Children from about eight years old want to drive a radio-controlled vehicle where cars give up: over dry sand, through snow and out onto a pond. They also want it to work on the kitchen floor, with nothing to change over in between. We need a radio-controlled amphibious toy vehicle that runs on two driven screws.

On soft ground and water it must go forwards and backwards. On a hard floor, where a screw finds nothing to bite, it must roll sideways and still be steered round a circle. Children will grab it by a screw and twist it, stall it against kerbs and tip it over. It will meet grit, fresh water and salt water, and be rinsed under a tap. It stays on the surface and need not dive. A leak must not sink it.

It obeys our present 49 MHz hand transmitter. A child changes the rechargeable battery without tools. It sells as a middle-priced toy, so cost matters, but it must survive more than one summer. Processes and suppliers are open.

| Target | Value |
|---|---|
| Yearly volume | 100,000 |
| Size, steering straight, aerial not counted | at most 380 × 320 × 200 mm |
| Mass, ready to run | at most 1.6 kg |
| Supply | 7.2 V, removable |
| Speed on dry sand | at least 0.6 m/s |
| Circle on a hard floor, to the vehicle's middle | radius at most 0.6 m |
| Steering, full lock to full lock | at most 1.5 s |
| Hand push at the end of a screw | 25 N, steering unharmed |
| Floating | displaces at least 1.2 times its weight; upright at every steering position |
| Hard driving on one charge | at least 8 minutes |
| Radio range | 20 m |
| Knocks | battery stays in at 30 g |
| Toy safety | EN 71-1, EN IEC 62115 |

---

**What the screws must do**

With screws of opposite hand turning against each other, the vehicle advances one lead a turn, less slip. To reach 0.6 m/s with half lost in sand, I need 1.2 m/s without slip. A lead of 120 mm at 10 turns a second gives that. Two ribs, 60 mm apart, stand on a core of 62 mm and reach 80 mm across.

I plan on 1.2 kg, or 11.8 N. A screw torque of 0.17 N·m gives an ideal thrust of 2π × 0.17 / 0.12 = 8.9 N each. If friction takes half, both together still push with three quarters of the weight.

**Steering when nothing bites**

| Choice | Alternative | Why it loses |
|---|---|---|
| Swing both screws so that their axes converge | Run them at different speeds | Rolling sideways, one follows the other along the same line. A speed difference only scuffs |
| Axles sloping at 35°, meeting over the centre line | Upright axles over the screws | They would stand 208 mm apart and need two drives or a linkage |
| Motor inside each screw | Motors in the body | Power would have to cross a swinging arm through shafts and joints |
| Flooding drums filled with foam | Sealed hollow drums | Two rotating seals per drum would run in sand, and one leak loses the lift |

A 20° swing about the sloping axle turns each screw inward by asin(sin 20° × sin 35°) = 11.3°. The axes then meet 104 / tan 11.3° = 520 mm from the middle. The price is that the hull pitches by 17° while the screws lie flat. The chin still clears the floor by about 40 + 22 cos 17° − 143 sin 17° = 19 mm.

**A still motor in a turning drum**

A sealed pod stands still in the rear half of each drum, held by hexagon-ended steel shafts in the end caps. It holds a 380-size motor, 27.7 mm across. At 7.2 V the motor runs free at 18,000 rpm. Three spur stages of 4, 3.33 and 2.2 make 29.3 to 1, so the drum runs free at 614 rpm. I rate the drive at 0.17 N·m, with 0.22 at the 3 A current limit. How hot the sealed motor gets over a whole charge must still be worked out. With half lost in sand, the free speed leaves 0.5 × 614 / 60 × 0.12 = 0.61 m/s, so under load it falls short. The pods need faster gearing, worked out from the motor's speed under load; it costs thrust and driving time.

On a hard floor even the present gears would roll the vehicle at up to 614 / 60 × π × 0.08 = 2.57 m/s. Its tightest circle would then take 2.57² / 0.52 = 12.7 m/s² of grip, more than gravity, and it would skid wide. So whenever both screws turn the same way, the electronics feed them only 39% of the voltage. That holds them to about 0.39 × 614 = 239 rpm, or 1.0 m/s, and the circle takes 1.0² / 0.52 = 1.9 m/s², a fifth of gravity. Faster gears will need a smaller share.

The drum turns on plain acetal bushes of 14 mm. Each carries about 3 N on a 2 mm end wall: 3 / (14 × 2) = 0.1 MPa. Greased plastic accepts salt water, where steel ball bearings would rust. There is no slip clutch here. Electronics limit the current and stop a screw that stalls for two seconds. They can't spare the gears when a hand twists the drum; the new teeth must be worked out for that.

**One worm for both arms**

One worm on the centre line drives a sector on each axle, so the sectors cannot get out of step. Two spur stages and the worm make 5.11 × 5.4 × 32 = 883 to 1. A 280-size motor at 5,700 rpm gives 38.7°/s, or 1.03 s over 40°, unloaded.

Scrubbing both screws round takes about 2 × 5.9 N × 0.5 × 45 mm = 0.27 N·m. Pitching a body of about 0.5 kg, centred 80 mm above the screws, takes 0.5 × 9.81 × 0.08 × sin 17° = 0.11 N·m. The drive is rated at 0.6 N·m. The worm's lead angle is atan(1.25 / 15.2) = 4.7°, below the 5.7° friction angle of greased plastic at 0.1, so it should hold. Below 0.08 it could creep, so the motor is also braked electrically at rest; to be tested.

Each axle has two supports: a bush in the hull and, 26 mm further up, the sector's hub in its case. Half the weight puts about 21 N on the bush and 16 N on the hub.

A locked worm would take all of a child's push on its teeth, so a spring clutch joins sector and axle. Its dogs have 20° flanks at a 6 mm radius, under 99 N rising to 132 N. They lift at 99 × 0.006 / tan(20° − 5.7°) = 2.3 N·m and ride out at 3.1 N·m, or 19 N at the screw's end, square to the axle. Lugs stop the arms at ±22°, which protects the wires. The dogs are unevenly spaced and engage one way only.

**Staying afloat when it leaks**

Drums, caps, keels, nose and tail flood round closed-cell foam and drain through holes or gaps. Only pods, battery bay and receiver box are sealed. The steering bay has a lipped rim, a bulkhead and a coaming, which keep out splashes but not a dive. If waves get in, the rim needs a gasket. The receiver sits in a gasketed box in the head, because the nose dips at one lock.

**Materials and tools for 100,000 a year**

| Pieces | Material | Process | What it asks of the shape |
|---|---|---|---|
| Hull, shell, head, covers, caps, pods, axle bushes, motor clamp | ABS | injection moulding | thin even walls, draft; the hull's axle holes need no slides |
| Drum halves, keels, wing | impact-modified PP | injection moulding | drums split through their axis, with slides under the ribs |
| Arms | PP-GF30 | injection moulding | one shape for both sides |
| Axles, sectors, gear frame, half cases, motor plates | PA6-GF30 | injection moulding | parting kept off running faces |
| Worm, pinions, worm and output gears, retaining rings, journal bushes | acetal | injection moulding | gates off thrust faces |
| Idlers, drive members | PA6 | injection moulding | nylon always meshes with acetal |
| Floats | foam | foamed in shut moulds | draft, pockets open one way |
| Wire bungs | NBR | pressed | solid, simple parting |
| Shafts, clutch springs | stainless 304 | cut or coiled wire | hexagons or knurls instead of keys |
| Battery contacts | phosphor bronze, nickel-plated | stamping | one strip, two bends |
| Gaskets | foam sheet | die-cut | flat frames and strips |
| Aerial | stainless spring steel 301 | bent wire | eye for its screw, headed tip |

Motors, switches, O-rings, pins, output bushes and screws are bought. So is the battery: 8 minutes at 4 A needs 0.53 Ah, and more with the faster gears, so I take six AA cells of 0.7 Ah.

**Wires that only twist**

The arms swing by 22° at most, so no slip rings are needed. One pair runs through each hollow axle, under the arm, into the rear cap and through the fixed journal to the pod. Rubber bungs seal axle and pod. Chokes and capacitors on the screw motors keep brush noise off the receiver, which has a whip aerial with a soft tip.

**Building and opening it**

The pod is built first and its lid cemented. Foam and drum halves close round it, then the caps close over the shafts and the arm's ends. Each axle passes through the hull into its sector, and the clutch spring is screwed on from inside. Upper shell, receiver and head follow. The battery cover opens by thumb. Three screws free the head and four more open the receiver's box. A failed screw motor means a new pod, the price of cementing its lid.

**Check against the brief**

| Target | Verdict |
|---|---|
| 100,000 a year | the processes suit it; cavities, cycle times and price are not worked out yet, and must be before release |
| Size | met: 343 × 288 × 179 mm, within 380 × 320 × 200 mm |
| Mass | about 1.2 kg estimated; to be tested |
| Supply | met: 7.2 V, removable |
| Sand speed | 1.2 m/s at the motor's free speed and without slip, less under load; missed with half lost in sand, to be tested with the faster gears |
| Circle | 0.52 m by geometry at both locks; at full speed it would skid, so the screws are slowed to about 1.0 m/s, which needs a fifth of gravity in grip; to be tested |
| Lock to lock | 1.03 s unloaded; to be tested under load |
| 25 N hand push | clutch gives at 19 N square to the axle; a level push also puts 25 × 0.16 × cos 35° / 0.026 = 126 N on bush and hub, whose strength must be worked out; at the stops, lug and hull take it all; to be tested |
| Floating | about 2.17 litres with pods and steering bay dry, 1.8 times the weight; to be tested, also with that bay and the pods flooded and for trim |
| Driving time | 0.7 Ah / 4 A = 10.5 min with the present gears, but 9.1 min at the rated torque, which takes 2 × 3 × 0.17 / 0.22 = 4.6 A; less with the faster ones, and under 8 min the pack needs AA cells of higher capacity; to be tested with those gears and aged cells |
| Radio range | to be tested with the present 49 MHz transmitter |
| Battery at 30 g | latch estimated at 40 g; to be tested |
| Toy safety | to be tested, as are tipping over, grit, salt water and the tap |

The weak spots are the ungasketed hull rim, axle holes only about 9 mm above the water at their lowest, and ribs knocked in hard frost. Plain PP turns brittle there, and a cracked rib or wing could cut the hand that grabs it, so drums, keels and wing are of impact-modified PP, still to be tested by knocks in frost. The tapping screws are stainless, at a little more cost, because plated steel would not outlast a summer by the sea. In the model the clutch washers are still plated and the steering bay's pins still steel; both must become stainless.

For the buyer: the model that follows still has the old gears in its pods. The faster ones, the cavities, cycle times and price must be settled, and the impact-modified PP must have stood its knocks in frost, before it is released.

design.py (build123d, millimetres) builds the pieces and their assembly, and ends with product, the parts list, where each made piece names the folder of its shop programs. Its other words: bodies: what moves as one, the first standing still; joins: how the copies of a body hold; joints: a tree, each at 0 in the pose drawn; stops: copies that meet at the end of a range; couples: gears, screws, belts and cables; followers: pushed along until they touch; rolls: how it runs on the floor; springs: their two ends; cables: drawn only; order: each copy with the way it comes from, and how far; show: about six seconds of the product at work; along: threaded on before the wire is fixed; yearly: how many are made in a year; spec: the ratings, loads, sizes and flows of such a product; drives: what moves each axis. Part 1 of 4:

FILE: design.py
"""Radio-controlled amphibious twin-screw toy. +x is its right, +y forward; the origin lies on the floor between the pontoons."""
import functools
from math import acos, atan2, cos, degrees, hypot, pi, radians, sin, sqrt, tan

from build123d import *


# ---- Mouldings and their screws
WALL, HULL_WALL, SHELL, THIN, KEEL_WALL, DRAFT = 2, 1.6, 1.3, 1.3, 1, 0.7
LIP_T, LIP_H, DRAIN_D = 1.1, 1.5, 3
PILOT, CLEAR, BOSS, SUNK, TUBE = 2.15, 2.9, 5.2, 5.6, 8.4  # for tapping screws 2.6: pilot, clearance, boss, counterbore and its tube

# ---- Axes. Along an arm's axle, u runs from the screw's axis up to the body.
TRACK, AXIS_Z, SLOPE, TILT = 104, 40, 35, 20
COS, SIN = cos(radians(SLOPE)), sin(radians(SLOPE))
APEX_U = TRACK / COS
APEX_Z = AXIS_Z + APEX_U * SIN

# ---- Drum: two starts, right-handed on the right
DRUM_END, DRUM_R, DRUM_END_R, END_WALL = 108.5, 31, 28, 2
CREST_R, RIB_STEP, RIB_FIRST, RIB_ROOT, RIB_TIP = 40, 60, -103, 3, 2.2
RIB_FADE_FRONT, RIB_FADE_REAR = 82, -102
DRUM_SCREWS_Y, DRUM_SCREW_IN, DRUM_SEAT = (-104, 17, 47, 104), 5, 3
SADDLE_Y, SADDLE_T, SADDLE_HALF = 32, 2.4, 19.5
LONG_FOAM, SHORT_FOAM, FOAM_GAP = (-0.8, 106), (-106, -90.6), 0.2
SEAM_LIP_Y, DRUM_DRAINS_Y = (-98, 11), (-84, -5)
DRAIN_MOUTH, DRAIN_SLIT = 0.4, (0.7, 2.4)  # under its round mouth a drain is a slit: grit that passes it also passes the 1.25 between drum and pod
JOURNAL_D, PLAY, JOURNAL_Y = 14, 0.3, (105, 109.2)  # the drum has 1.4 of end float between the bushes' flanges

# ---- Caps; y from the cap's base
CAP_BASE, CAP_L = 110, 50
CAP_SCREWS, SOCKET_Y, SOCKET_T = ((9, 22), (-9, 22)), 7, 3.4
SHAFT_D, SHAFT_HEX, SHAFT_HEX_L, SHAFT_END = 5, 4.3, 8, 124  # hexagonal ends

# ---- Pod; z along the screw's axis
POD_REAR, POD_MOUTH, POD_R, POD_WALL, POD_FLOOR = -88, -5.2, 26.9, 1.25, 1.5
LID_IN, LID_OUT, LID_R, LID_SKIRT, LID_NOSE = -4, -2, 28.4, -14, 5
SOCKET_DEPTH = 7
KEY_W, KEY_H = 4, 3  # clocks housing and lid, so that the hexagons of both shafts line up
PLUG_X, PLUG_TOP, PLUG_SEAT, PLUG_D, PLUG_WIRE_Y = 9.6, POD_REAR + 4, 5.2, 5.8, 1.1
PLATE_Z, PLATE_R, POST_R, POST_ANGLES = -22, 15, 18.6, (0, 230)
CRADLE_R, CRADLE_Z, CRADLE_ANGLES = 13.45, -54.3, (90, 210, 330)  # round the motor's end bell
RING_R, RING_TOP = 19.8, 15.5
MAZE_R, MAZE_GAP, MAZE_FLOAT = (9.85, 11.2, 12.7), 0.25, 0.8  # a labyrinth, packed with grease, keeps sand from the last gears: the ring's collar stands in a groove of the drive member
PLATE_SCREWS = [(POST_R * cos(radians(a)), POST_R * sin(radians(a))) for a in POST_ANGLES]
RING_SCREWS = [(15.7 * cos(radians(a)), 15.7 * sin(radians(a))) for a in (210, 330)]
HEX_AF, HEX_FROM, HEX_TO, WING_R, WING_T = 26, 20, 44, 17, 2.4
MOTOR_SCREW_X, MOTOR_D, MOTOR_L, MOTOR_TABS = 8, 27.7, 37.8, 5  # 380 can: two M2.5 at 16
SUPPRESSOR_D, SUPPRESSOR_HOLE, SUPPRESSOR_Z = 25.6, 4, PLATE_Z - MOTOR_L - MOTOR_TABS / 2  # lies on the motor's rear boss
TAB_X, TAB_SLOT, SUPPRESSOR_PADS, CAN_PAD = MOTOR_D / 3, (1, 3.4), ((1.9, 10), (-1.9, 10)), (0, -10.3)

# ---- Gears as (module, pinion, wheel)
POD_STAGES = ((0.5, 10, 40), (0.6, 9, 30), (0.8, 10, 22))
TILT_STAGES = ((0.5, 9, 46), (0.5, 10, 54))
SHIFT, BACKLASH = 0.35, 0.14
WORM_M, WORM_R, SECTOR_TEETH, SECTOR_SPAN, SECTOR_T = 1.25, 7.6, 32, 7, 7  # the lead angle of 4.7 degrees locks
WORM_HALF, WORM_HEX, WORM_HEX_L, WORM_PIN = 9, 8.4, 2, 5  # the hexagon ends short of its socket's floor to leave room for the gate mark


def spacing(stage):
    return stage[0] * (stage[1] + stage[2]) / 2


def corner_angle(a, b, opposite):
    return degrees(acos((a * a + b * b - opposite * opposite) / (2 * a * b)))


def polar(r, angle):
    return r * cos(radians(angle)), r * sin(radians(angle))


OUTPUT_XY = (0, spacing(POD_STAGES[2]))
POD_IDLER_XY = polar(spacing(POD_STAGES[0]), 90 + corner_angle(spacing(POD_STAGES[0]), OUTPUT_XY[1], spacing(POD_STAGES[1])))
OUTPUT_FROM, OUTPUT_TO, OUTPUT_D, OUTPUT_TIP_D, PIN_D = -13.5, 15.5, 3, 2.5, 2
OUTPUT_GEAR, OUTPUT_PINION, LID_BUSH_Z = (-13.3, -7.6), (LID_NOSE + 0.2, 13.2), -4.5
OUTPUT_STEP = LID_BUSH_Z + 4.2
MOTOR_PINION, IDLER_WHEEL = (-19, -13.6), (-17.4, -13.9)

# ---- Arm: outline as (u, y, corner radius)
ARM_PAD, ARM_HALF, FOOT_HALF, FOOT_U, WEB, TONGUE_T = 80, 15, 9, 17.5, 1.6, 3.2
ARM_OUTER = [(79.4, 45, 4), (65, 86, 80), (51, 133.5, 24)]
ARM_INNER = [(43, 122.5, 15), (53, 92, 60), (57, 50, 150)]
TONGUE = [(-13, 17.5, 2), (12, 17.5, 0), (12, 13, 0), (FOOT_U + 4, 13, 0), (FOOT_U + 4, 23, 0), (16, 23, 0), (16, 26.5, 1), (-13, 26.5, 2)]  # lies between a cap's halves
ARM_RIB_Y, DAMPER_U, FINS_Y, ARM_WALL = 42, 66, range(68, 92, 4), 1.5
FLUTES_U, FLUTES_Y, ARM_SOCKET_U = (-2.8, 0, 2.8), ((25.5, 34.5), (47, 55.5)), 59.8
# Braces under the web stiffen the arm against twist: their zigzag as (u, y), and each one's thickness and depth
BRACE_LINE = [(78.6, 44), (57.4, 58), (69.4, 71), (54.6, 82), (62.2, 92), (50.4, 102), (56, 113), (44.4, 117), (42, 131.4), (32, 123.2)]
BRACE_SIZES = [(2, 10), (2, 10), (2.2, 10), (2.6, 9.2), (2.6, 8.3), (2.6, 7.4), (2.6, 7.4), (2, 7.4), (1.8, 7.4)]
BRACES = [(Vector(a), Vector(b), *sizes) for a, b, sizes in zip(BRACE_LINE, BRACE_LINE[1:], BRACE_SIZES)]
WIRE_WAY = [Vector(DAMPER_U + 0.5, ARM_RIB_Y), *[(a + b) / 2 for a, b, *_ in BRACES], Vector(30, 128)]
ARM_TAPER_Y = (45, 112)
# A cover shuts the wires' channel from the hub to the rear cap, into which its tongue is tucked
COVER_T, COVER_LIP, COVER_SEAT, COVER_FROM, COVER_END_U, COVER_TONGUE_U, COVER_SCREWS = 1, 1.4, 1.8, -12, 24.6, (18.5, 26.2), ((60.8, 0), (67, 71))
AXLE_D, AXLE_BORE, FLANGE_D, FLANGE_SCREW_Y, EAR_T = 16, 12.6, 31, 19, 2.4
SPIGOT_U, FLANGE_U, AXLE_TOP, NECK_R, STEM_D = 72, 82, 93.5, 7.7, 5.6
BUNG_U, BUNG_D = (84, 88), 13.6
SKIRT_U, SKIRT_R, HUB_TOP, HUB_D = 100, 9.6, 117, 12.5
HULL_U, BUSH_D, BUSH_FLANGE_R, CAM_R, CAM_D = 85, 20, 12.5, 14.5, 4
AXLE_CORD, GLAND_D, GLAND_U = 1.5, 18.4, 84  # an O-ring 16 x 1.5, squeezed by a fifth
# A lug on the axle's flange meets a pad on the hull just beyond each end of the travel
STOP_ANGLE, LUG_HALF, LUG_R, LUG_TOP = TILT + 2, 3.5, (13.3, 23), 84.3
STOP_U, STOP_X, STOP_Y, STOP_REACH = 81, 28, 19, 24

# ---- Overload clutch between axle and sector. Greased (friction 0.1), under a spring of 99 N that rises to 132, the dogs start to lift at 2.3 N m and ride out at 3.1.
# They are unevenly spaced and fit one way only. After a slip, a run to each end of the travel pushes the arm against its stops, and they drop in again
DOG_ANGLES, DOG_R, DOG_W, DOG_H, DOG_FLANK = (0, 55, 115, 180, 235, 305), (4.8, 7.2), 1.6, 0.7, 20
SPRING_WIRE, SPRING_D, SPRING_COILS, SPRING_FREE, SPRING_L, SPRING_U = 1.6, 9, 3, 12.9, 10.8, 106.4
WASHER_U, LARGE_WASHER = SPRING_U + SPRING_L, (3.2, 9, 0.8)

# ---- Tilt drive
SECTOR_R = WORM_M * SECTOR_TEETH / 2
WORM_Z = APEX_Z - (SECTOR_R + WORM_R) / COS
SECTOR_U = APEX_U - (APEX_Z - WORM_Z) * SIN
CLUTCH_U = SECTOR_U - SECTOR_T / 2
TILT_MOTOR_Y, TILT_MOTOR_Z, MOTOR_FLATS = 33, 96.5, 18.3  # 280 can
IDLER_X, IDLER_RISE = polar(spacing(TILT_STAGES[1]), 90 - corner_angle(spacing(TILT_STAGES[1]), TILT_MOTOR_Z - WORM_Z, spacing(TILT_STAGES[0])))
IDLER_Z = WORM_Z + IDLER_RISE
FRAME_Z, REAR_WALL_Y, LUG_Y, FRONT_WALL_Y, WHEEL_Y = 86, -16.5, 21, 30.5, 21.4
WORM_PIN_Y, IDLER_PIN_Y, WORM_PIN_L, PIN_L = -21.6, LUG_Y - 1.6, 55, 16
FRAME_SCREWS, CLAMP_SCREW, JUNCTION_Y, JUNCTION_Z = ((19, -14.5), (20, 39)), (17.5, 50), 38, 113
CLAMP_Z = TILT_MOTOR_Z + MOTOR_FLATS / 2
CASE_SCREW, CASE_T, CASE_FOOT_Y, CASE_FOOT_Z = (17, 115.3), 2.7, 13, 93.6
LIMIT_X, LIMIT_Z, LIMIT_HOLES = 28.4, 105.6, 6.5
LIMIT_Y = CAM_R * sin(radians(TILT)) + CAM_D / 2 + 5.3  # at the end of travel the plunger is 0.6 in

# ---- Body. Half outlines run from front to rear as (x, y, corner radius).
RIM_Z, TAIL_RIM_Z, TRAY_Z, LEDGE_Z, BAY_Z, SCOOP_Z, WELL_Z = 108, 120, 105, 114, 61, 86, 78
RIM_LINE = [(260, RIM_Z), (-37, RIM_Z), (-56, TAIL_RIM_Z), (-220, TAIL_RIM_Z)]
SIDE_X, BAY_X = (TRACK - (HULL_U - (z - AXIS_Z) * SIN) / COS for z in (RIM_Z, BAY_Z))
SCOOP_RIM = [(8, 177, 3), (21, 149, 50), (61, 119, 20), (52, 84, 50), (31, 63, 3)]
SCOOP_KNEE = [(7, 171, 3), (18, 146, 45), (55, 117, 18), (47, 86, 45), (28, 67, 3)]
SCOOP_FLOOR = [(5, 156, 2), (13, 138, 30), (33, 114, 12), (29, 92, 30), (18, 76, 2)]
SCOOP = [(RIM_Z + 0.3, SCOOP_RIM), (89, SCOOP_KNEE), (SCOOP_Z, SCOOP_FLOOR)]
BAY_RIM = [(22, 82, 4), (42.5, 47, 50), (SIDE_X, 25, 50), (SIDE_X, -12, 4), (37, -22.2, 4), (22, -28, 4)]
BAY_FLOOR = [(8, 62, 3), (13, 50, 20), (BAY_X, 34, 20), (BAY_X, -17, 3), (12.4, -21, 3), (7, -23, 3)]
PODS = [(55, -59, 6), (54, -98, 120), (47, -127, 6), (23, -137, 3)]
TAIL_NOTCH, TAIL_LIP = (17, -133, 3), [(19, -137, 2), (17, -140, 3)]
TAIL_PLAN = [(38, -8, 0), (38, -37, 4), *PODS, TAIL_NOTCH]
TRANSOM = [(17.4, -131.5), (24.5, -136.2), (22.5, -136.7), TAIL_NOTCH[:2]]  # in the upper shell, over the hull's notch
TRAY = [(60, 0, 0), (60, -42, 0), (34.5, -57, 4), (34.5, -88, 40), (27, -114, 40), (15, -128, 4)]
WELL_RIM = [(20, -34, 4), (20, -64, 60), (15, -90, 60), (7.5, -110, 4)]
WELL_FLOOR = [(7, -41, 3), (7, -62, 20), (6, -80, 20), (4, -96, 3)]
TAIL_KEEL = [(105, [(25, -30, 5), (25, -72, 90), (19, -105, 50), (6, -126, 5)]), (63, [(22, -32, 5), (22, -70, 80), (17, -97, 40), (5, -114, 4)]), (61, [(9, -38, 3), (9, -66, 30), (7, -88, 20), (3, -104, 2)])]
CHIN_KEEL = [(86, [(4, 154, 3), (12, 137, 30), (26, 114, 22), (21, 90, 7)]), (64, [(3.5, 151, 3), (11, 136, 28), (23, 114, 20), (18, 93, 6)]), (62, [(2.5, 143, 2), (5, 133, 15), (12, 116, 14), (8, 99, 3)])]
WELL_RIB_Y, CLIP_AT = -43, (29, -59)
TAIL_KEEL_SCREWS, CHIN_KEEL_SCREWS = ((-117, TRAY_Z), (-52, WELL_Z)), ((122, SCOOP_Z), (104, SCOOP_Z))
HEAD_SCREWS, TAIL_SCREWS, TAIL_PEG = ((0, 165), (45, 106), (-45, 106)), ((29, -72), (40, -120), (26, -127)), (46, -69)
SILL_SCREWS, SILL_Z, SCREW_SEAT = ((41.3, -10.5), (38, 39)), 115, 2.5
SILL = [(33.8, 61.9, 3), *BAY_RIM[1:5], (22, -28, 4)]
BAY_LIP, BAY_LIP_IN, BAY_LIP_Y, TAIL_LIP_Y = [(29.1, 70, 0), *SILL[1:4], (38, -21.3, 2), (38, -36, 0)], 1.5, (-30.3, 59), (-140, -58)
# A lip all along its rim, a bulkhead ahead, and behind a coaming that laps a bulkhead of the upper shell keep splashes out of the tilt bay.
# Scoop, tail and keels are filled with foam and drain through holes
BULKHEAD_Y, COAMING_Y, COAMING_Z, CABIN_WALL_Y, FLOAT_GAP = 83, -30, 117, -31.4, 0.3
BATTERY_LEADS_X = (-28.5, -26.7)  # they fill a notch in that bulkhead, over the coaming
POD_FRONT, INTAKE, INTAKE_WALL_Y = (34.9, -33, 0), [(8, 100), (8.5, 117, 2), (20, 125.5, 3), (27.5, 126.5, 1.5), (28, 100)], -60  # an arch in each side pod's front, as (way along that face, z)
SCOOP_DRAIN_Y, WELL_DRAIN_Y, CHIN_DRAIN_Y, BAY_DRAIN_Y = 86.5, -58, 113, -12
BOW_FOAM = [(8, 158, 3), (17, 146, 30), (39.5, 128, 6), (39.5, 90, 6)]
STERN_FOAM, STERN_FOAM_Z, STERN_RIB_Y, WELL_FOAM_Y = [(24, -76, 3), (24, -112, 6), (13.5, -125.5, 3)], 130, -95, -61
TAIL_FOAM_Y, TAIL_FOAM_Z = (-113, -42), 103
SHOULDER_Z, DECK_Z = 144, 155
CABIN = [(107, [(13, 58, 20), (29, 44, 20), (35, 12, 60), (38, -26, 100), (38, -62, 30), (30, -104, 10)]),
         (153.5, [(10, 38, 18), (26, 32, 14), (32, 11, 40), (33.5, -26, 100), (34, -62, 20), (25, -84, 10)]),
         (DECK_Z, [(9, 35, 16), (24, 29.5, 10), (29, 10, 30), (29.6, -26, 100), (29.8, -62, 14), (22, -73, 8)])]
# Rows (y, half section): a section runs from its outer edge to its crown as (x, z, length of the blend).
TAIL_ROWS = [(-28, [(64, 86, 0), (44, 104, 7), (22, 132, 1.5), (18, 133, 1.5), (0, 136, 8)]),
             (-43, [(64, 112, 0), (44, 129, 7), (22, 143, 1.5), (18, 143.5, 1.5), (0, 145, 8)]),
             (-58, [(64, 125, 0), (44, 143, 7), (22, 149, 1.5), (18, 149, 1.5), (0, 150, 8)]),
             (-73, [(64, 127, 0), (44, 146, 7), (22, 150.5, 1.5), (18, 150, 1.5), (0, 151, 8)]),
             (-88, [(64, 124, 0), (43, 142, 7), (22, 148, 1.5), (18, 146.5, 1.5), (0, 147.5, 8)]),
             (-103, [(64, 121, 0), (42, 139, 7), (22, 145.5, 1.5), (18, 142.5, 1.5), (0, 143, 8)]),
             (-118, [(64, 118, 0), (41, 136, 7), (22, 142.5, 1.5), (18, 137.5, 1.5), (0, 137.5, 8)]),
             (-133, [(64, 114, 0), (41, 129, 7), (22, 134, 1.5), (18, 129.5, 1.5), (0, 129.5, 8)]),
             (-148, [(64, 108, 0), (41, 120, 7), (22, 123, 1.5), (18, 119.5, 1.5), (0, 119.5, 8)])]
HEAD_ROWS = [(40, [(74, 124, 0), (56, 146, 14), (27, 157, 1), (25, 163, 2), (20, 165, 1), (0, 167.5, 14)]),
             (58, [(74, 124, 0), (58, 146, 14), (35, 157, 1), (30, 166, 3), (21, 169, 1), (0, 172, 14)]),
             (76, [(74, 123, 0), (60, 143, 12), (39, 153, 1), (33, 165, 4), (21, 169, 1), (0, 172, 14)]),
             (94, [(74, 122, 0), (61, 138, 12), (40, 148, 1), (34, 159, 4), (21, 163, 1), (0, 166, 14)]),
             (112, [(74, 119, 0), (60, 132, 12), (39, 141, 1), (33, 151, 4), (21, 154.5, 1), (0, 157.5, 14)]),
             (130, [(74, 112, 0), (57, 124, 12), (34, 132, 1), (29, 141, 3), (20, 144, 1), (0, 147, 14)]),
             (148, [(74, 102, 0), (53, 115, 12), (26, 123, 1), (23, 130, 2), (17, 132.5, 1), (0, 135, 12)]),
             (166, [(74, 92, 0), (50, 106, 12), (21, 115, 1), (19, 121, 2), (14, 122.5, 1), (0, 124, 10)]),
             (184, [(74, 84, 0), (48, 98, 12), (19, 108, 1), (17.5, 112.5, 2), (13, 113.5, 1), (0, 114.5, 9)])]
HOOD = [(16, 183, 3), (24, 153, 40), (71, 112, 22), (59, 77, 30), (37, 55, 40), (23, 48, 3), (21, 44, 3)]
BAND_FOOT = [*SCOOP_RIM[:4], (32, 63.2, 3)]
BAND_TOP = [*HOOD[:3], (58.5, 78, 30), (36, 62, 3)]
NOSE_Y, NOSE_Z, HEAD_RISE = 184, 111, 0.145  # the seam under the hood climbs toward the rear
GRILLE_X, GRILLE_Y, BROW_Y, CROWN_Y, GROOVE, RELIEF = (2, 6, 10), (151, 170), 137.5, 86.5, 0.4, 0.7
HOOD_RAIL = [(17.2, 50), (19.4, 72), (20, 98), (18.8, 124), (16.4, 147), (13.6, 180)]
BOARD_SIZE, BOARD_Y, BOARD_Z, BOARD_POSTS = (70, 54), 105, 117, ((30, 22), (-27.5, -11), (-26, 22), (30, -11))
COLLAR_Z, TRAY_DRAINS, HOOD_WALL_Y, HOOD_WALL_Z = 111.5, ((48, 95), (9.5, 159.5)), 61, 145
# The main board lies in a sealed box: a coaming on the head tray, a foam gasket, a screwed lid, and a rubber bung round the wires
BOX_LINE, BOX_Z, BOX_RIB, BOX_SCREWS = [(37.3, 134.3, 3), (37.3, 74.5, 4), (30.5, 67.6, 4)], 116, 1.2, ((42, 86), (42, 125))
BOX_ROOF, BOX_WALL, BOX_FLANGE, BOX_EAR, BOX_SEAT, BOX_GASKET_W = [(60, 141.5), (88, 141.5), (140, 121)], 1, 1.4, 2.3, 0.8, 3.1
LOOM_Y, LOOM_SIZE, LOOM_PITCH, LOOM_TOP, LOOM_GRIP, LOOM_HEAD = 73.4, (51, 8.4), 3.2, 140, 0.3, 1.2
NECK_SEAL = (63, 3.5, 2)
# The main board's sockets along its rear edge, no two alike: x of pin 1 and the pitch
SOCKETS = {"battery": (-28, 3.96), "switch": (-18.9, 2), "left limit": (-10.2, 1.5), "left screw": (-3.4, 2.5), "tilt": (5.3, 2), "right screw": (14, 2.5), "right limit": (24.2, 1.5), "antenna": (32, 0)}
SOCKET_ROW = BOARD_Y - 21
JUNCTION_SIZE, BOARD_T = (34, 12), 1.2
MOTOR_WIRE, SIGNAL_WIRE, BATTERY_WIRE, CAN_WIRE = 1.3, 0.9, 1.6, 0.6
POCKET_X, POCKET_Y, POCKET_Z, CATCH_Z, CATCH_HALF = 23.4, (-63, 9), 122, 143, 4.5
CATCH_OUT, CATCH_ROOM, CATCH_BARB = 7.4, 2.9, 0.9  # the cover's catches lie outside the pack's bay, so that it has no window
LATCH_OUT, LATCH_ROOM, LATCH_HALF, LATCH_BARB, LATCH_DRAFT = 10.7, 6.2, 8, 0.8, 3.5  # the rear one is a U-shaped thumb latch
LATCH_FOOT, LATCH_Z, LATCH_TOP, LATCH_LEG, LATCH_LEAF, LATCH_BEND = 139.5, 151.5, 160, 2, 1.4, 0.8
SLEEVE_D, SLEEVE_L, SLEEVE_HOLE = 3.5, 5, 3.2  # silicone sleeves seal the battery leads in the bay's floor
GASKET_W, GASKET_T, GASKET_SEAT = 3, 2, 1.35
PACK_SIZE, PACK_Y = (45, 56, 32), -22
CONTACT_X, CONTACT_Y, CONTACT_W, CONTACT_T, CONTACT_R = 12, -58.5, 7, 0.5, 1.5
CONTACT_FOOT, CONTACT_LEG, CONTACT_TIP, CONTACT_LEAN, CONTACT_TURN, CONTACT_FREE = (-3.5, 2.8), 19, 3, 78, 42, 3
SWITCH_AT, ANTENNA_AT, ANTENNA_SEAT = (-20, 20.5), (22.7, 20), 145.8
SWITCH_Z, SWITCH_SCREW = DECK_Z - SHELL - 8, (SWITCH_AT[0] + 5.8, SWITCH_AT[1])
ANTENNA_D, ANTENNA_LEAN, ANTENNA_L, ANTENNA_EYE, ANTENNA_BEND = 0.8, 14, 225, 1.9, 2
ANTENNA_SCREW, ANTENNA_HOLE, ANTENNA_HOLE_D = (11, ANTENNA_AT[1] - ANTENNA_EYE), (ANTENNA_AT[0] - 0.25, ANTENNA_AT[1]), 2.6
WING_X, WING_Z, WING_TONGUE, WING_Y, WING_FOOT, WING_FEATHER = 37, 142, (-107, -93), (-154, -79), (-117, -81), 4
WING_LOCK_Y = sum(WING_TONGUE) / 2
WING_FRONT = [(-122.5, 184), (-121.5, 176.5), (-119.6, 174.6), (-119, 170), (-100, 160), (WING_FOOT[1], 144), (WING_FOOT[1], WING_Z + 0.15), (WING_TONGUE[1], WING_Z), (WING_TONGUE[1] - 0.5, 132)]
WING_REAR = [(WING_TONGUE[0] + 0.5, 132), (WING_TONGUE[0], WING_Z), (WING_FOOT[0], WING_Z + 0.3), (-120, 147, 6), (-132, 160, 20), (-144, 171, 20), (-152, 174, 2), (-152.5, 184)]

# ---- The blind grommet that shuts the tilt bay's drain
DRAIN_HOLE = 8  # hole in the panel
DRAIN_T = 1.5  # panel thickness
DRAIN_BORE = 5  # bore, blind
DRAIN_OD = 12  # flange diameter
DRAIN_F = 1.8  # flange thickness, each side
DRAIN_H = 5.1  # height over all
DRAIN_SKIN = 0.8  # skin that closes the bore at the outer face, 0 if open


# ---------------------------------------------------------------- Shapes that the pieces share
def both(half):
    """A closed outline from its right half."""
    return [*half[::-1], *[(-p[0], *p[1:]) for p in half if p[0]]]


def mirrored(spots):
    return [(s * x, y) for x, y in spots for s in (1, -1)]


def rectangle(x0, x1, y0, y1, r=0):
    return [(x0, y0, r), (x1, y0, r), (x1, y1, r), (x0, y1, r)]


def hexagon(flats):
    return [polar(flats / sqrt(3), 60 * k) for k in range(6)]


def corners(points):
    """For each corner of an outline: its place, the ways to its neighbours, its inward mitre, its radius and whether it is convex."""
    spots = [Vector(p[0], p[1]) for p in points]
    hand = 1 if sum(a.cross(b).Z for a, b in zip(spots, spots[1:] + spots[:1])) > 0 else -1
    for k, p in enumerate(points):
        back, on = spots[k - 1] - spots[k], spots[(k + 1) % len(spots)] - spots[k]
        n1, n2 = (Vector(-v.Y, v.X).normalized() * hand for v in (-back, on))
        yield spots[k], back, on, (n1 + n2) / (1 + n1.dot(n2)), p[2] if len(p) > 2 else 0, on.cross(back).Z * hand > 0


def inset(points, depth):
    return [((at + mitre * depth).X, (at + mitre * depth).Y, r and max(r - depth * (1 if convex else -1), 0.4)) for at, _, _, mitre, r, convex in corners(points)]


def narrower(half, depth):
    return inset(both(half), depth)[len(half) - 1::-1]


def ring(points, z, soft=False):
    """The outline as a wire at height z (or z(y)), its corners rounded; soft corners are parabolic blends of that length."""
    lift = lambda v: Vector(v.X, v.Y, z(v.Y) if callable(z) else z)
    bends = []
    for at, back, on, _, r, _ in corners(points):
        half = radians(back.get_angle(on)) / 2
        reach = r if soft or not r else r / tan(half)
        if soft and r:
            a, b = (at + v.normalized() * min(reach, 0.7 * v.length) for v in (back, on))
            bends.append((lift(a), Edge.make_bezier(lift(a), lift(at), lift(b)), lift(b)))
        elif r:
            reach = min(reach, 0.48 * back.length, 0.48 * on.length)
            a, b = (at + v.normalized() * reach for v in (back, on))
            middle = at + (a + b - at * 2).normalized() * (reach * (1 - sin(half)) / cos(half))
            bends.append((lift(a), Edge.make_three_point_arc(lift(a), lift(middle), lift(b)), lift(b)))
        else:
            bends.append((lift(at), None, lift(at)))
    return Wire([e for (_, bend, end), (start, _, _) in zip(bends, bends[1:] + bends[:1]) for e in (bend, Edge.make_line(end, start)) if e])


def taper(points, z0, z1, draft=DRAFT):
    """The outline at z0, carried to z1 and drawn in by the draft (out, if that is negative)."""
    if not draft:
        return Solid.extrude(Face(ring(points, z0)), (0, 0, z1 - z0))
    return Solid.make_loft([ring(points, z0), ring(inset(points, abs(z1 - z0) * tan(radians(draft))), z1)], ruled=True)


def pin(at, z0, z1, d, draft=0):
    """A round of diameter d at z0 that grows by the draft toward z1."""
    base, high = Plane((*at, z0), x_dir=(1, 0, 0), z_dir=(0, 0, z1 - z0)), abs(z1 - z0)
    return Solid.make_cone(d / 2, d / 2 + high * tan(radians(draft)), high, base) if draft else Solid.make_cylinder(d / 2, high, base)


def seat(at, z0, z1, d, draft=0):
    """A hole with its lead-in at z0."""
    way = 1 if z1 > z0 else -1
    return turned([(0, z0), (d / 2 + 0.3, z0), (d / 2, z0 + 0.4 * way), (d / 2 - abs(z1 - z0) * tan(radians(draft)), z1), (0, z1)]).moved(Pos(*at))


def pilot(at, z0, z1, d=PILOT):
    """The hole in which a tapping screw forms its thread."""
    return seat(at, z0, z1, d, 0.55)


def turned(profile):
    """The outline (r, z, corner radius) turned about Z."""
    return Solid.revolve(Face(ring(profile, 0)).rotate(Axis.X, 90), 360, Axis.Z)


def across(profile, half=150):
    """The outline (y, z) carried across the vehicle."""
    return taper(profile, -half, half, 0).moved(Location(Plane.YZ))


def over(line, z):
    """All that lies between a line (y, z) and the level z."""
    return across([*line, (line[-1][0], z), (line[0][0], z)])


def between(a, b, z):
    """The half outline at height z on the straight way from one level to another."""
    return [tuple(u + (v - u) * (z - a[0]) / (b[0] - a[0]) for u, v in zip(p, q)) for p, q in zip(a[1], b[1])]


def dome(levels, wall=0.0):
    """A bowl from its open rim, past a knee, to its flat end, each (z, half outline); with wall, the room inside it."""
    way = 1 if levels[2][0] > levels[0][0] else -1
    shifts = ((1, -0.3), (0.9, -0.85), (0.4, -1))
    cages = [(z + way * wall * lower, inset(both(half), wall * inward)) for (z, half), (inward, lower) in zip(levels, shifts)]
    rings = []
    for k in range(7):
        t = k / 6
        blend = lambda values: sum(share * v for share, v in zip(((1 - t) ** 2, 2 * t * (1 - t), t * t), values))
        rings.append(ring([tuple(map(blend, zip(*same))) for same in zip(*(c[1] for c in cages))], blend([c[0] for c in cages])))
    return Solid.make_loft(rings)


def closer(rows):
    """Two more rows between each two, on smooth curves through them."""
    flat = [[y, *[v for p in half for v in p]] for y, half in rows]
    flat = [[2 * a - b for a, b in zip(*flat[:2])], *flat, [2 * b - a for a, b in zip(*flat[-2:])]]
    curve = lambda t, a, b, c, d: b + t * (c - a + t * (2 * a - 5 * b + 4 * c - d + t * (3 * (b - c) + d - a))) / 2
    out = [[curve(t / 3, *four) for four in zip(*flat[k:k + 4])] for k in range(len(rows) - 1) for t in range(3)] + [flat[-2]]
    return [(r[0], [tuple(r[k:k + 3]) for k in range(1, len(r), 3)]) for r in out]


def roof(rows, wall=0.0, floor=70):
    """All that lies under a surface lofted along y through rows; with wall, under one that much further in."""
    rows = closer(rows)
    whole = [[(x, floor, 0) for x in (-half[0][0], half[0][0])] + half + [(-x, z, r) for x, z, r in half[-2::-1]] for _, half in rows]
    wires = []
    for k, (y, _) in enumerate(rows):
        a, b = max(k - 1, 0), min(k + 1, len(rows) - 1)
        points = []
        for (at, _, _, mitre, r, _), p, q in zip(corners(whole[k]), whole[a], whole[b]):
            slope = mitre.normalized().dot(Vector(q[0] - p[0], q[1] - p[1])) / (rows[b][0] - rows[a][0])
            spot = at + mitre * (wall * hypot(1, slope))
            points.append((spot.X, spot.Y, r))
        wires.append(ring(points, -y, soft=True).moved(Location(Plane.XZ)))
    return Solid.make_loft(wires)


def teeth(module, count, shift, which=None, turn=0.0):
    """The edges of involute teeth, 20 degrees, the first centred on +X; which picks some of them."""
    pitch = module * count / 2
    base, root, tip = pitch * cos(radians(20)), pitch + module * (shift - 1.25), pitch + module * (shift + 1 - 0.1 * (shift > 0))
    involute = lambda r: degrees(sqrt((r / base) ** 2 - 1) - acos(base / r))
    thick = module * (pi / 2 + 2 * shift * tan(radians(20)) - BACKLASH * (0.6 if shift > 0 else 1.4))
    half = lambda r: degrees(thick / 2 / pitch) + involute(pitch) - involute(max(r, base))
    radii = [root + (tip - root) * k / 4 for k in range(5)]
    edges, which = [], list(which or range(count))
    for k in which:
        a = turn + 360 * k / count
        edges += [Edge.make_spline([Vector(polar(r, a - half(r))) for r in radii]), Edge.make_line(polar(tip, a - half(tip)), polar(tip, a + half(tip))),
                  Edge.make_spline([Vector(polar(r, a + half(r))) for r in radii[::-1]])]
        if k != which[-1] or len(which) == count:
            edges.append(Edge.make_line(polar(root, a + half(root)), polar(root, a + 360 / count - half(root))))
    return edges


def gear(stage, wheel, z0, z1):
    """The pinion or the wheel of a stage as a plain toothed disc."""
    outline = Wire(teeth(stage[0], stage[2] if wheel else stage[1], -SHIFT if wheel else SHIFT))
    return Solid.extrude(Face(outline), (0, 0, z1 - z0)).moved(Pos(0, 0, z0))


def dish(r0, r1, z0, z1):
    """A ring-shaped pocket that opens at z0."""
    lean = abs(z1 - z0) * tan(radians(2))
    return turned([(r0, z0), (r1, z0), (r1 - lean, z1), (r0 + lean, z1)])


def bore(z0, z1, d):
    """A through hole with a lead-in at z0."""
    return seat((0, 0), z0, z1, d)


# ---------------------------------------------------------------- Body
def axle_plane(side):
    """Z runs up the axle of that side, X upward and outward."""
    return Location(Plane((side * TRACK, 0, AXIS_Z), x_dir=(side * SIN, 0, COS), z_dir=(-side * COS, 0, SIN)))


def seam_z(y):
    return NOSE_Z + (NOSE_Y - y) * HEAD_RISE


def trough(rim, floor, z_rim, z_floor, wall, inward):
    """A trough with straight sides from a little above its rim down to its floor; with wall, the room inside it."""
    outline = lambda z: inset(both(between((z_rim, rim), (z_floor, floor), z)), wall * inward)
    return Solid.make_loft([ring(outline(z), z) for z in (z_floor + wall, z_rim + 0.5 + wall / 2)], ruled=True)


def stop_pads(wall=0.0):
    """Two blisters under each axle, which its lug meets; with wall, their hollows"""
    flank = [Vector(polar(LUG_HALF, 90 - STOP_ANGLE)) + Vector(polar(r, 180 - STOP_ANGLE)) for r in (3, STOP_REACH)]
    outline = [*[(p.X, p.Y) for p in flank], *[(p.X, 2 * STOP_Y) for p in flank[::-1]]]
    plan = taper(inset(rectangle(0, STOP_X, -STOP_Y, STOP_Y, 1.5), wall), 92, BAY_Z, DRAFT)
    pad = (taper(inset(outline, wall), STOP_U + wall, HULL_U + 6 + wall, 0).moved(axle_plane(1)) & plan).solid()
    return [copy for half in (pad, pad.mirror(Plane.XZ)) for copy in (half, half.mirror(Plane.YZ))]


@functools.cache
def hull_skin(wall=0.0):
    """Head scoop, tilt bay, tail tray and keel well; with wall, the room inside them."""
    scoop = dome(SCOOP, wall)
    bay = trough(BAY_RIM, BAY_FLOOR, RIM_Z, BAY_Z, wall, 1 / COS)
    well = trough(WELL_RIM, WELL_FLOOR, TRAY_Z + 1, WELL_Z, wall, 1.05)
    plan = taper(inset(both(TAIL_PLAN), wall - 0.4), 124, 100, 2)
    tray = taper(inset(both(TRAY), wall), TRAY_Z + wall, 126, -5).fuse(taper(rectangle(-70, 70, -150, -30), LEDGE_Z + wall, 128, 0))
    return scoop.fuse(bay, well, (plan & tray).solid(), *stop_pads(wall)).clean()


def hull_counterbores():
    """The screws' pockets in the underside."""
    spots = [(at, RIM_Z) for at in HEAD_SCREWS] + [(at, TAIL_RIM_Z) for at in mirrored(TAIL_SCREWS)]
    return [pin(at, z - SCREW_SEAT, 80, SUNK, DRAFT) for at, z in spots]


def lip(half, depth, root, tip, stretch, thick=LIP_T):
    """A wall from z = root to z = tip that follows a stretch of an outline, depth inside it."""
    wall = taper(inset(both(half), depth), root, tip, 0.6) - taper(inset(both(half), depth + thick), root, tip, -0.6)
    return wall & taper(rectangle(-70, 70, *stretch), root, tip, 0.6)


def limit_place(side):
    """The right switch stands ahead of its cam and the left one behind."""
    return Rot(0, 0, 0 if side > 0 else 180) * Pos(LIMIT_X, LIMIT_Y, LIMIT_Z) * Rot(0, 0, 180)


LIMIT_SCREWS = [(s * (LIMIT_X + k * LIMIT_HOLES / 2), s * LIMIT_Y) for s in (1, -1) for k in (1, -1)]
HULL_DRAINS = [(SCOOP_DRAIN_Y, SCOOP_Z, DRAIN_D), (WELL_DRAIN_Y, WELL_Z, DRAIN_D), (BAY_DRAIN_Y, BAY_Z, DRAIN_HOLE)]


def make_lower_hull():
    posts = [pin(at, RIM_Z, 80, TUBE, DRAFT) for at in HEAD_SCREWS]
    posts += [pin(at, TAIL_RIM_Z, 100, TUBE, DRAFT) for at in mirrored([*TAIL_SCREWS, TAIL_PEG])]
    posts += [pin(at, RIM_Z, 80, BOSS + 0.6, DRAFT) for at in mirrored(SILL_SCREWS)]
    posts += [pin(at, FRAME_Z - WALL, 58, BOSS, DRAFT) for at in mirrored(FRAME_SCREWS)]
    posts += [pin(at, LIMIT_Z, 70, 3.6, DRAFT) for at in LIMIT_SCREWS]
    ribs = [taper(rectangle(-20, 20, WELL_RIB_Y - 0.6, WELL_RIB_Y + 0.6), WELL_Z + 16, WELL_Z, -0.6)]
    ribs += [taper(rectangle(x - 0.7, x + 0.7, y - 8, y + 8), TRAY_Z + 1, LEDGE_Z - 1, 1) for x, y in mirrored(TAIL_SCREWS[:1])]
    ribs += [taper(rectangle(x - 3.6, x + 3.6, y - 2, y + 2), TRAY_Z + 1, TRAY_Z + 4.5, 0) - taper(rectangle(x - 2.5, x + 2.5, y - 0.9, y + 0.9), TRAY_Z, TRAY_Z + 5, 0) for x, y in mirrored([CLIP_AT])]
    ribs += [taper(rectangle(-0.7, 0.7, WORM_PIN_Y + WORM_PIN_L + 0.5, 44), WORM_Z + 2.5, BAY_Z + 1, -0.6)]  # keeps the worm's pin in
    ribs += [taper(rectangle(-60, 60, BULKHEAD_Y - 0.5, BULKHEAD_Y + 0.5), RIM_Z + 1, SCOOP_Z, -0.55)]
    ribs += [lip(BAY_LIP, 0.6, RIM_Z - 5, RIM_Z + 1, (COAMING_Y, BAY_LIP_Y[1] + 0.5), BAY_LIP_IN + LIP_T - 0.4)]  # carries the lip
    lips = [lip(BAY_LIP, BAY_LIP_IN, RIM_Z - 0.5, RIM_Z + LIP_H, BAY_LIP_Y), lip(TAIL_PLAN, 1.7, LEDGE_Z + 1, TAIL_RIM_Z + LIP_H, TAIL_LIP_Y), lip(TAIL_PLAN, 0.9, LEDGE_Z + 1, TAIL_RIM_Z, TAIL_LIP_Y)]
    coaming = [taper(rectangle(-x, x, COAMING_Y - t, COAMING_Y + t), TRAY_Z + 1, z, 0.6) for x, t, z in ((35.4, 0.6, COAMING_Z), (37.2, 0.5, RIM_Z))]
    holes = [pin(at, 122, 100, CLEAR) for at in [*HEAD_SCREWS, *mirrored(TAIL_SCREWS)]]
    holes += [pin(at, LEDGE_Z + HULL_WALL + 0.5, TAIL_RIM_Z + 1, BOSS + 0.25, DRAFT) for at in mirrored([TAIL_PEG])]  # sockets for the upper shell's pegs
    holes += [pilot(at, RIM_Z, RIM_Z - 6.1) for at in mirrored(SILL_SCREWS)]
    holes += [pilot(at, FRAME_Z - WALL, FRAME_Z - 11) for at in mirrored(FRAME_SCREWS)]
    holes += [pilot(at, LIMIT_Z, LIMIT_Z - 7, 1.4) for at in LIMIT_SCREWS]
    holes += [pin((0, y), z - 1, z + WALL + 1, CLEAR) for y, z in TAIL_KEEL_SCREWS + CHIN_KEEL_SCREWS]
    holes += [pin((0, y), z - 1, z + WALL, d) for y, z, d in HULL_DRAINS]
    holes += [pin((0, 0), HULL_U - 1, HULL_U + WALL + 1, BUSH_D).moved(axle_plane(s)) for s in (1, -1)]
    locks_room = hull_skin(HULL_WALL / 2).fuse(taper(rectangle(-40, 40, -110, -90), TAIL_RIM_Z, WING_Z, 0))
    with BuildPart() as hull:
        add(hull_skin())
        add(hull_skin(HULL_WALL).cut(*posts, *ribs), mode=Mode.SUBTRACT)
        add(over(RIM_LINE, 200), mode=Mode.SUBTRACT)
        add(lips + coaming)
        add([taper(rectangle(*sorted((s * 25, s * (WING_X - 1.15))), WING_LOCK_Y - 0.6, WING_LOCK_Y + 0.6), WING_Z - 3.5, TRAY_Z, -0.6) & locks_room for s in (1, -1)])  # lock the wing's barbs
        add(holes + hull_counterbores(), mode=Mode.SUBTRACT)
    return hull.part


def keel(levels, screws, drain_y):
    with BuildPart() as shell:
        add(dome(levels))
        add(dome(levels, KEEL_WALL).cut(*[pin((0, y), z, 55, BOSS, 0.6) for y, z in screws]), mode=Mode.SUBTRACT)
        add([pilot((0, y), z, max(z - 18, levels[2][0] + 2 + 4 * (z > 80))) for y, z in screws], mode=Mode.SUBTRACT)
        add(pin((0, drain_y), levels[2][0] - 1, levels[2][0] + WALL, DRAIN_D), mode=Mode.SUBTRACT)
    return shell.part


def make_tail_keel():
    return keel(TAIL_KEEL, TAIL_KEEL_SCREWS, WELL_DRAIN_Y)


def make_chin_keel():
    return keel(CHIN_KEEL, CHIN_KEEL_SCREWS, CHIN_DRAIN_Y)


FOAM_HOLE = BOSS + 1.2
TAIL_FOAM_SLOT = rectangle(-FOAM_HOLE / 2, FOAM_HOLE / 2, WELL_DRAIN_Y - FOAM_HOLE / 2, TAIL_KEEL_SCREWS[1][0] + FOAM_HOLE / 2, 3)


def head_rooms(screws):
    """Pockets in a float for the heads of a keel's screws."""
    return [pin((0, y), z + HULL_WALL + 3, z, FOAM_HOLE, 2) for y, z in screws]


def tail_foam_hollow():
    """Room for the hull's well, and a slot for the boss and the drain."""
    return trough(WELL_RIM, WELL_FLOOR, TRAY_Z + 1, WELL_Z, -FLOAT_GAP, 1.05).fuse(taper(TAIL_FOAM_SLOT, BAY_Z, TRAY_Z, -1)).clean()


def make_tail_foam():
    """Fills the tail keel."""
    with BuildPart() as block:
        add(dome(TAIL_KEEL, KEEL_WALL + FLOAT_GAP))
        add(taper(rectangle(-30, 30, *TAIL_FOAM_Y), TAIL_FOAM_Z, BAY_Z, 1), mode=Mode.INTERSECT)
        add(tail_foam_hollow(), mode=Mode.SUBTRACT)
    return block.part


def make_chin_foam():
    """Fills the chin keel."""
    with BuildPart() as block:
        add(dome(CHIN_KEEL, KEEL_WALL + FLOAT_GAP))
        split(bisect_by=Plane.XY.offset(SCOOP_Z - FOAM_GAP), keep=Keep.BOTTOM)
        add([pin((0, y), BAY_Z, z, FOAM_HOLE, 1) for y, z in CHIN_KEEL_SCREWS], mode=Mode.SUBTRACT)
    return block.part


def make_bow_foam():
    """Lies in the scoop, under the head tray."""
    with BuildPart() as block:
        add(dome(SCOOP, HULL_WALL + FLOAT_GAP))
        add(taper(both(BOW_FOAM), RIM_Z - FOAM_GAP, SCOOP_Z, 1.5), mode=Mode.INTERSECT)
        add(head_rooms(CHIN_KEEL_SCREWS), mode=Mode.SUBTRACT)
    return block.part


STERN_FOAM_FOOT = TRAY_Z + HULL_WALL + FOAM_GAP


def make_stern_foam():
    """A block on the tail tray, with a plug that fills the well."""
    with BuildPart() as block:
        add(trough(WELL_RIM, WELL_FLOOR, TRAY_Z + 1, WELL_Z, HULL_WALL + FLOAT_GAP, 1.05))
        add(taper(rectangle(-30, 30, -130, WELL_FOAM_Y), STERN_FOAM_FOOT, WELL_Z, 1.5), mode=Mode.INTERSECT)
        add(taper(both(STERN_FOAM), STERN_FOAM_FOOT, STERN_FOAM_Z, 1.5))
        add(head_rooms(TAIL_KEEL_SCREWS[:1]), mode=Mode.SUBTRACT)
    return block.part


@functools.cache
def upper_skin(wall=0.0):
    """Running boards, cabin, side pods and the wing's plinths; with wall, the room inside them."""
    sill = dome([(RIM_Z - 0.5, SILL), (SILL_Z - 0.5, narrower(SILL, 0.4)), (SILL_Z, narrower(SILL, 2.4))], wall)
    plan = taper(inset(both([POD_FRONT, *PODS, *TAIL_LIP]), wall - 0.7), 104 - wall, 160, 2.5)
    pad = lambda s, out: rectangle(*sorted((s * (WING_X - 4), s * (WING_X + out))), WING_FOOT[0] - 2, WING_FOOT[1] + 2, 3.6)
    plinths = [taper(inset(pad(s, 4.5), wall), WING_Z + 1, 124, -4) for s in (1, -1)]
    seats = [taper(inset(pad(s, 20), -wall * 0.8 - 0.3), WING_Z - wall, 156, -8) for s in (1, -1)]
    shoulder = between(*CABIN[:2], SHOULDER_Z)
    sides = Solid.make_loft([ring(inset(both(half), wall), z - 0.3 * wall) for z, half in (CABIN[0], (SHOULDER_Z, shoulder))], ruled=True)
    return sides.fuse(dome([(SHOULDER_Z, shoulder), *CABIN[1:]], wall), sill, (plan & roof(TAIL_ROWS, wall)).solid().fuse(*plinths).cut(*seats)).clean()


POCKET = rectangle(-POCKET_X, POCKET_X, *POCKET_Y, 2)
LATCH_Y, CATCH_Y = POCKET_Y[0] - LATCH_OUT, POCKET_Y[1] + CATCH_OUT
CATCH_SLOTS = [rectangle(-LATCH_HALF - 0.5, LATCH_HALF + 0.5, LATCH_Y, LATCH_Y + LATCH_ROOM), rectangle(-CATCH_HALF - 0.5, CATCH_HALF + 0.5, CATCH_Y - CATCH_ROOM, CATCH_Y)]
SHELL_GATE = (LATCH_HALF + 5, LATCH_Y + 4)
GASKET_HOLES = [inset(POCKET, -0.1), inset(CATCH_SLOTS[1], -0.2)]  # the front slot leads into the cabin, so the gasket runs round it too
GASKET_X, GASKET_TAB = POCKET_X + 0.1 + GASKET_W, CATCH_HALF + 0.8 + GASKET_W
GASKET = both([(GASKET_TAB, CATCH_Y + 0.3 + GASKET_W, 2), (GASKET_TAB, POCKET_Y[1] + 0.1 + GASKET_W, 1), (GASKET_X, POCKET_Y[1] + 0.1 + GASKET_W, 5), (GASKET_X, POCKET_Y[0] - 0.1 - GASKET_W, 5)])


def battery_pocket(wall=0.0):
    """The pack's bay, open upward, with a rebate for the gasket; with wall, its outside."""
    return taper(inset(POCKET, -wall), DECK_Z + 0.5, POCKET_Z - wall, 1).fuse(taper(inset(GASKET, -0.2 - wall), DECK_Z + 0.5, DECK_Z - GASKET_SEAT - wall, 1)).clean()


def catch_ledges():
    """A wall with two cheeks hangs beside each slot in the deck, and the cover's barb catches under it"""
    box = lambda y, bay, out, half, reach: rectangle(-half, half, *sorted((y + out * reach, bay + out * (reach - 0.2))))
    return [taper(box(*place, half + 2, 1.35), z, DECK_Z + 1, -0.6) - taper(box(*place, half + 0.7, 0.02), DECK_Z + 1, z - 1, -0.6)
            for *place, half, z in ((LATCH_Y, POCKET_Y[0], -1, LATCH_HALF, LATCH_Z), (CATCH_Y, POCKET_Y[1], 1, CATCH_HALF, CATCH_Z))]


def intakes():
    """The arches in the side pods' fronts."""
    start, along = Vector(POD_FRONT[:2]), Vector(PODS[0][:2]) - Vector(POD_FRONT[:2])
    arch = taper(INTAKE, -4, 4, 0).moved(Location(Plane(start, x_dir=along, z_dir=along.cross(Vector(0, 0, 1)))))
    return [arch, arch.mirror(Plane.YZ)]


def sill_counterbores():
    return [pin(at, RIM_Z + SCREW_SEAT, 135, SUNK, DRAFT) for at in mirrored(SILL_SCREWS)]


CONTACTS = mirrored([(CONTACT_X, CONTACT_Y)])
CONTACT_TAB = 7

CONTACT_WIRES = [(x + CONTACT_TAB, y) for x, y in CONTACTS]


SWITCH_SLOT = rectangle(SWITCH_AT[0] - 2, SWITCH_AT[0] + 2, SWITCH_AT[1] - 4.5, SWITCH_AT[1] + 4.5, 0.6)
WING_SLOTS = [rectangle(*sorted((s * (WING_X - 1.75), s * (WING_X + 1.1))), WING_TONGUE[0] - 0.2, WING_TONGUE[1] + 0.2) for s in (1, -1)]


def make_upper_shell():
    x, y = SWITCH_AT
    posts = [pin(at, TAIL_RIM_Z, 156, BOSS, 0.6) for at in mirrored(TAIL_SCREWS)]
    posts += [pin(at, RIM_Z - 1, SILL_Z, TUBE + 2.6, DRAFT) for at in mirrored(SILL_SCREWS)]
    posts += [pin(at, TAIL_RIM_Z - 1, 156, BOSS, 0.6) for at in mirrored([TAIL_PEG])]
    posts += [pin(ANTENNA_SCREW, ANTENNA_SEAT, 156, BOSS + 0.6, DRAFT)]
    posts += [taper([*TRANSOM, *[(-x, y) for x, y in TRANSOM[::-1]]], TAIL_RIM_Z - 1, 140, -0.55)]
    posts += [taper(rectangle(-14, 14, STERN_RIB_Y - 0.5, STERN_RIB_Y + 0.5), STERN_FOAM_Z + 0.1, 156, -0.55)]  # holds the stern foam down
    notch = taper(rectangle(BATTERY_LEADS_X[0] - 0.9, BATTERY_LEADS_X[1] + 0.9, CABIN_WALL_Y - 3, CABIN_WALL_Y + 3), COAMING_Z + BATTERY_WIRE + 0.2, RIM_Z - 2, -DRAFT)
    posts += [taper(rectangle(-45, 45, CABIN_WALL_Y - 0.5, CABIN_WALL_Y + 0.5), RIM_Z - 1, 156, -0.55) - notch, *catch_ledges()]
    posts += [taper(rectangle(*sorted((s * 37, s * 60)), INTAKE_WALL_Y - 0.5, INTAKE_WALL_Y + 0.5), TAIL_RIM_Z + LIP_H + 0.3, 156, -0.55) for s in (1, -1)]  # splash walls behind the arches
    nest = taper(rectangle(x - 4.8, x + 4.8, POCKET_Y[1] + 1, y + 7.7), DECK_Z - SHELL - 6, 156, -0.6).fuse(pin(SWITCH_SCREW, SWITCH_Z, 156, BOSS, DRAFT))
    posts += [nest - taper(rectangle(x - 3.5, x + 3.5, y - 6.4, y + 6.4), DECK_Z, SWITCH_Z - 1, -0.55)]  # the switch's nest
    stops = [taper(rectangle(s * 15 - 0.7, s * 15 + 0.7, PACK_Y + PACK_SIZE[1] / 2, POCKET_Y[1] + 1), POCKET_Z - 0.5, POCKET_Z + 16, 0.6) for s in (1, -1)]
    back = PACK_Y - PACK_SIZE[1] / 2 - 0.5
    stops += [taper(rectangle(*sorted((s * 18, s * (POCKET_X + 1))), back - 1.4, back), POCKET_Z - 0.5, POCKET_Z + 16, 0.6) for s in (1, -1)]  # a knock can't flatten the contacts
    holes = [pin(at, RIM_Z - 1, RIM_Z + 4, CLEAR) for at in mirrored(SILL_SCREWS)]
    holes += [pilot(at, TAIL_RIM_Z, TAIL_RIM_Z + deep) for spot, deep in zip(TAIL_SCREWS, (21, 11, 10)) for at in mirrored([spot])]
    holes += [pilot(at, TAIL_RIM_Z - 2, TAIL_RIM_Z + 19) for at in mirrored([TAIL_PEG])]
    holes += [pilot(at, POCKET_Z, POCKET_Z - 8.2) for at in CONTACTS] + [seat(at, POCKET_Z, POCKET_Z - SLEEVE_L - 1, SLEEVE_HOLE) for at in CONTACT_WIRES]
    holes += [pilot(ANTENNA_SCREW, ANTENNA_SEAT, DECK_Z - 1.2), pilot(SWITCH_SCREW, SWITCH_Z, DECK_Z - 1.2)]
    holes += [pin(ANTENNA_HOLE, DECK_Z - 4, DECK_Z + 1, ANTENNA_HOLE_D), taper(SWITCH_SLOT, DECK_Z - 4, DECK_Z + 1, 0)]
    holes += [taper(slot, WING_Z - 3, WING_Z + 1, 0) for slot in WING_SLOTS] + [taper(slot, DECK_Z - 4, DECK_Z + 1, 0) for slot in CATCH_SLOTS]
    groove = lip(BAY_LIP, BAY_LIP_IN - 0.15, RIM_Z - 0.5, RIM_Z + LIP_H + 0.15, (BAY_LIP_Y[0] - 0.3, BAY_LIP_Y[1] + 0.3), LIP_T + 0.3)
    with BuildPart() as shell:
        add(upper_skin())
        add(upper_skin(SHELL).cut(battery_pocket(SHELL), *posts), mode=Mode.SUBTRACT)
        add([over(RIM_LINE, 50), battery_pocket().cut(*stops)], mode=Mode.SUBTRACT)
        add([pin(at, TAIL_RIM_Z, TAIL_RIM_Z - 2, BOSS) for at in mirrored([TAIL_PEG])] + [pin(at, POCKET_Z - 9.5, POCKET_Z - 1, BOSS, DRAFT) for at in CONTACTS])
        add([pin(at, POCKET_Z - SLEEVE_L, POCKET_Z - 1, SLEEVE_HOLE + 2.4, DRAFT) for at in CONTACT_WIRES])
        add([*holes, groove, *intakes(), *sill_counterbores()], mode=Mode.SUBTRACT)
    return shell.part


def make_cover_gasket():
    """Self-adhesive closed-cell foam, which the cover squeezes by a third."""
    with BuildPart() as gasket:
        add(taper(GASKET, 0, GASKET_T, 0))
        add([taper(hole, 0, GASKET_T, 0) for hole in GASKET_HOLES], mode=Mode.SUBTRACT)
    return gasket.part


def make_neck_seal():
    """Self-adhesive closed-cell foam on the head tray's rear wall, squeezed against the upper shell's sill."""
    with BuildPart() as strip:
        Box(*NECK_SEAL, align=(Align.CENTER, Align.MIN, Align.MIN))
    return strip.part


COVER_NOSE = [(CATCH_Y + 0.6, DECK_Z), (CATCH_Y + 5.6, DECK_Z + 0.6)]


def latch_notch(front):
    """The room round the latch's thumb tab, from behind the cover up to y = front."""
    return taper(rectangle(-LATCH_HALF - 1, LATCH_HALF + 1, LATCH_Y - 6, front), LATCH_FOOT, LATCH_TOP + 1, -DRAFT)


def latch_shapes():
    """The latch's outline, and the gap that parts it into a stiff leg and a leaf with a square barb and a lip for the thumb"""
    side = lambda points: across([(LATCH_Y + ahead, *rest) for ahead, *rest in points])
    back = lambda z: 0.1 + (DECK_Z - z) * tan(radians(2.5))
    front = lambda z: LATCH_ROOM - 0.2 - (DECK_Z - z) * tan(radians(DRAFT))
    shoulder, lip_z, floor, top, bend = LATCH_Z - 0.05, LATCH_TOP - 1.2, LATCH_FOOT + LATCH_LEG, LATCH_TOP + 1, LATCH_BEND + LATCH_LEAF
    outline = [(front(DECK_Z + 0.5), DECK_Z + 0.5), (front(LATCH_FOOT), LATCH_FOOT, bend), (back(LATCH_FOOT), LATCH_FOOT, bend), (back(LATCH_Z - 4), LATCH_Z - 4),
               (0.02 - LATCH_BARB, LATCH_Z - 0.8), (-LATCH_BARB, shoulder), (back(shoulder), shoulder), (back(lip_z - 0.3), lip_z - 0.3), (-LATCH_BARB, lip_z), (0.05 - LATCH_BARB, LATCH_TOP, 0.5),
               (LATCH_ROOM / 2, LATCH_TOP), (LATCH_ROOM / 2, DECK_Z + 0.5)]
    gap = [(back(top) + LATCH_LEAF, top), (back(floor) + LATCH_LEAF, floor, LATCH_BEND), (front(floor) - LATCH_LEG, floor, LATCH_BEND), (front(top) - LATCH_LEG, top)]
    plan = rectangle(-LATCH_HALF, LATCH_HALF, LATCH_Y - 5, POCKET_Y[0])
    return side(outline) & taper(plan, DECK_Z, LATCH_FOOT - 1, LATCH_DRAFT).fuse(taper(plan, DECK_Z, top, 1)), side(gap) & latch_notch(POCKET_Y[0])


def make_battery_cover():
    rim = [(9.6, 21, 4.5), (13, 13.6, 2), (27.4, 13, 5.5), (28, -67, 6), (14, -74.5, 6)]
    hook = [(-1.8, DECK_Z + 0.5), (-0.1, DECK_Z + 0.5), (-0.2, CATCH_Z - 0.05), (CATCH_BARB, CATCH_Z - 0.05), (CATCH_BARB - 0.02, CATCH_Z - 1.2), (-0.5, CATCH_Z - 4), (-1.6, CATCH_Z - 4)]
    latch, gap = latch_shapes()
    with BuildPart() as cover:
        add(dome([(DECK_Z, rim), (DECK_Z + 2.1, narrower(rim, 0.3)), (DECK_Z + 2.4, narrower(rim, 3))]))
        add(taper(both([(1, 9, 0.8), (4, -48, 3)]), DECK_Z + 2, DECK_Z + 3.2, 25))  # spine
        add([taper(rectangle(x - 0.9, x + 0.9, -65, -55, 0.8), DECK_Z + 2, DECK_Z + 3.2, 10) for x in (-4.5, -1.5, 1.5, 4.5)])  # thumb grip
        add([taper(rectangle(x - 1.4, x + 1.4, -65, 10), DECK_Z + 1.5, DECK_Z + 5, 6) & across([(-65, DECK_Z + 1.8), (-54, DECK_Z + 5), (-1, DECK_Z + 5), (10, DECK_Z + 1.8)]) for x in (-22, 22)])  # side rails, which also keep it flat on the gasket
        add([taper(rectangle(x - 0.7, x + 0.7, -45, 2), DECK_Z + 0.5, POCKET_Z + PACK_SIZE[2] + 0.4, 1) for x in (-14, 14)])  # hold the pack down
        add(taper(rectangle(-11.5, 11.5, POCKET_Y[0] + 6, POCKET_Y[1] - 6, 3), DECK_Z, DECK_Z + 0.8, 20), mode=Mode.SUBTRACT)  # cored out under the spine
        add([taper(rectangle(x - 0.7, x + 0.7, POCKET_Y[0] + 0.1, POCKET_Y[0] + 4), DECK_Z + 0.5, DECK_Z - 3, 1) for x in (-14, 14)])  # stand against the bay's rear wall and keep the hook home
        add(over(COVER_NOSE, DECK_Z - 1), mode=Mode.SUBTRACT)  # the nose is bevelled underneath, so that the cover tilts off its hook
        add(across([(CATCH_Y + ahead, z) for ahead, z in hook]) & taper(rectangle(-CATCH_HALF, CATCH_HALF, CATCH_Y - 5, CATCH_Y + 5), DECK_Z + 1, CATCH_Z - 5))  # a square hook in front
        add([latch_notch(LATCH_Y + LATCH_ROOM / 2), pin(SHELL_GATE, DECK_Z + 0.6, DECK_Z - 1, 4, 10)], mode=Mode.SUBTRACT)  # room for the latch, and for the upper shell's gate mark
        add(latch)
        add(gap, mode=Mode.SUBTRACT)
    return cover.part
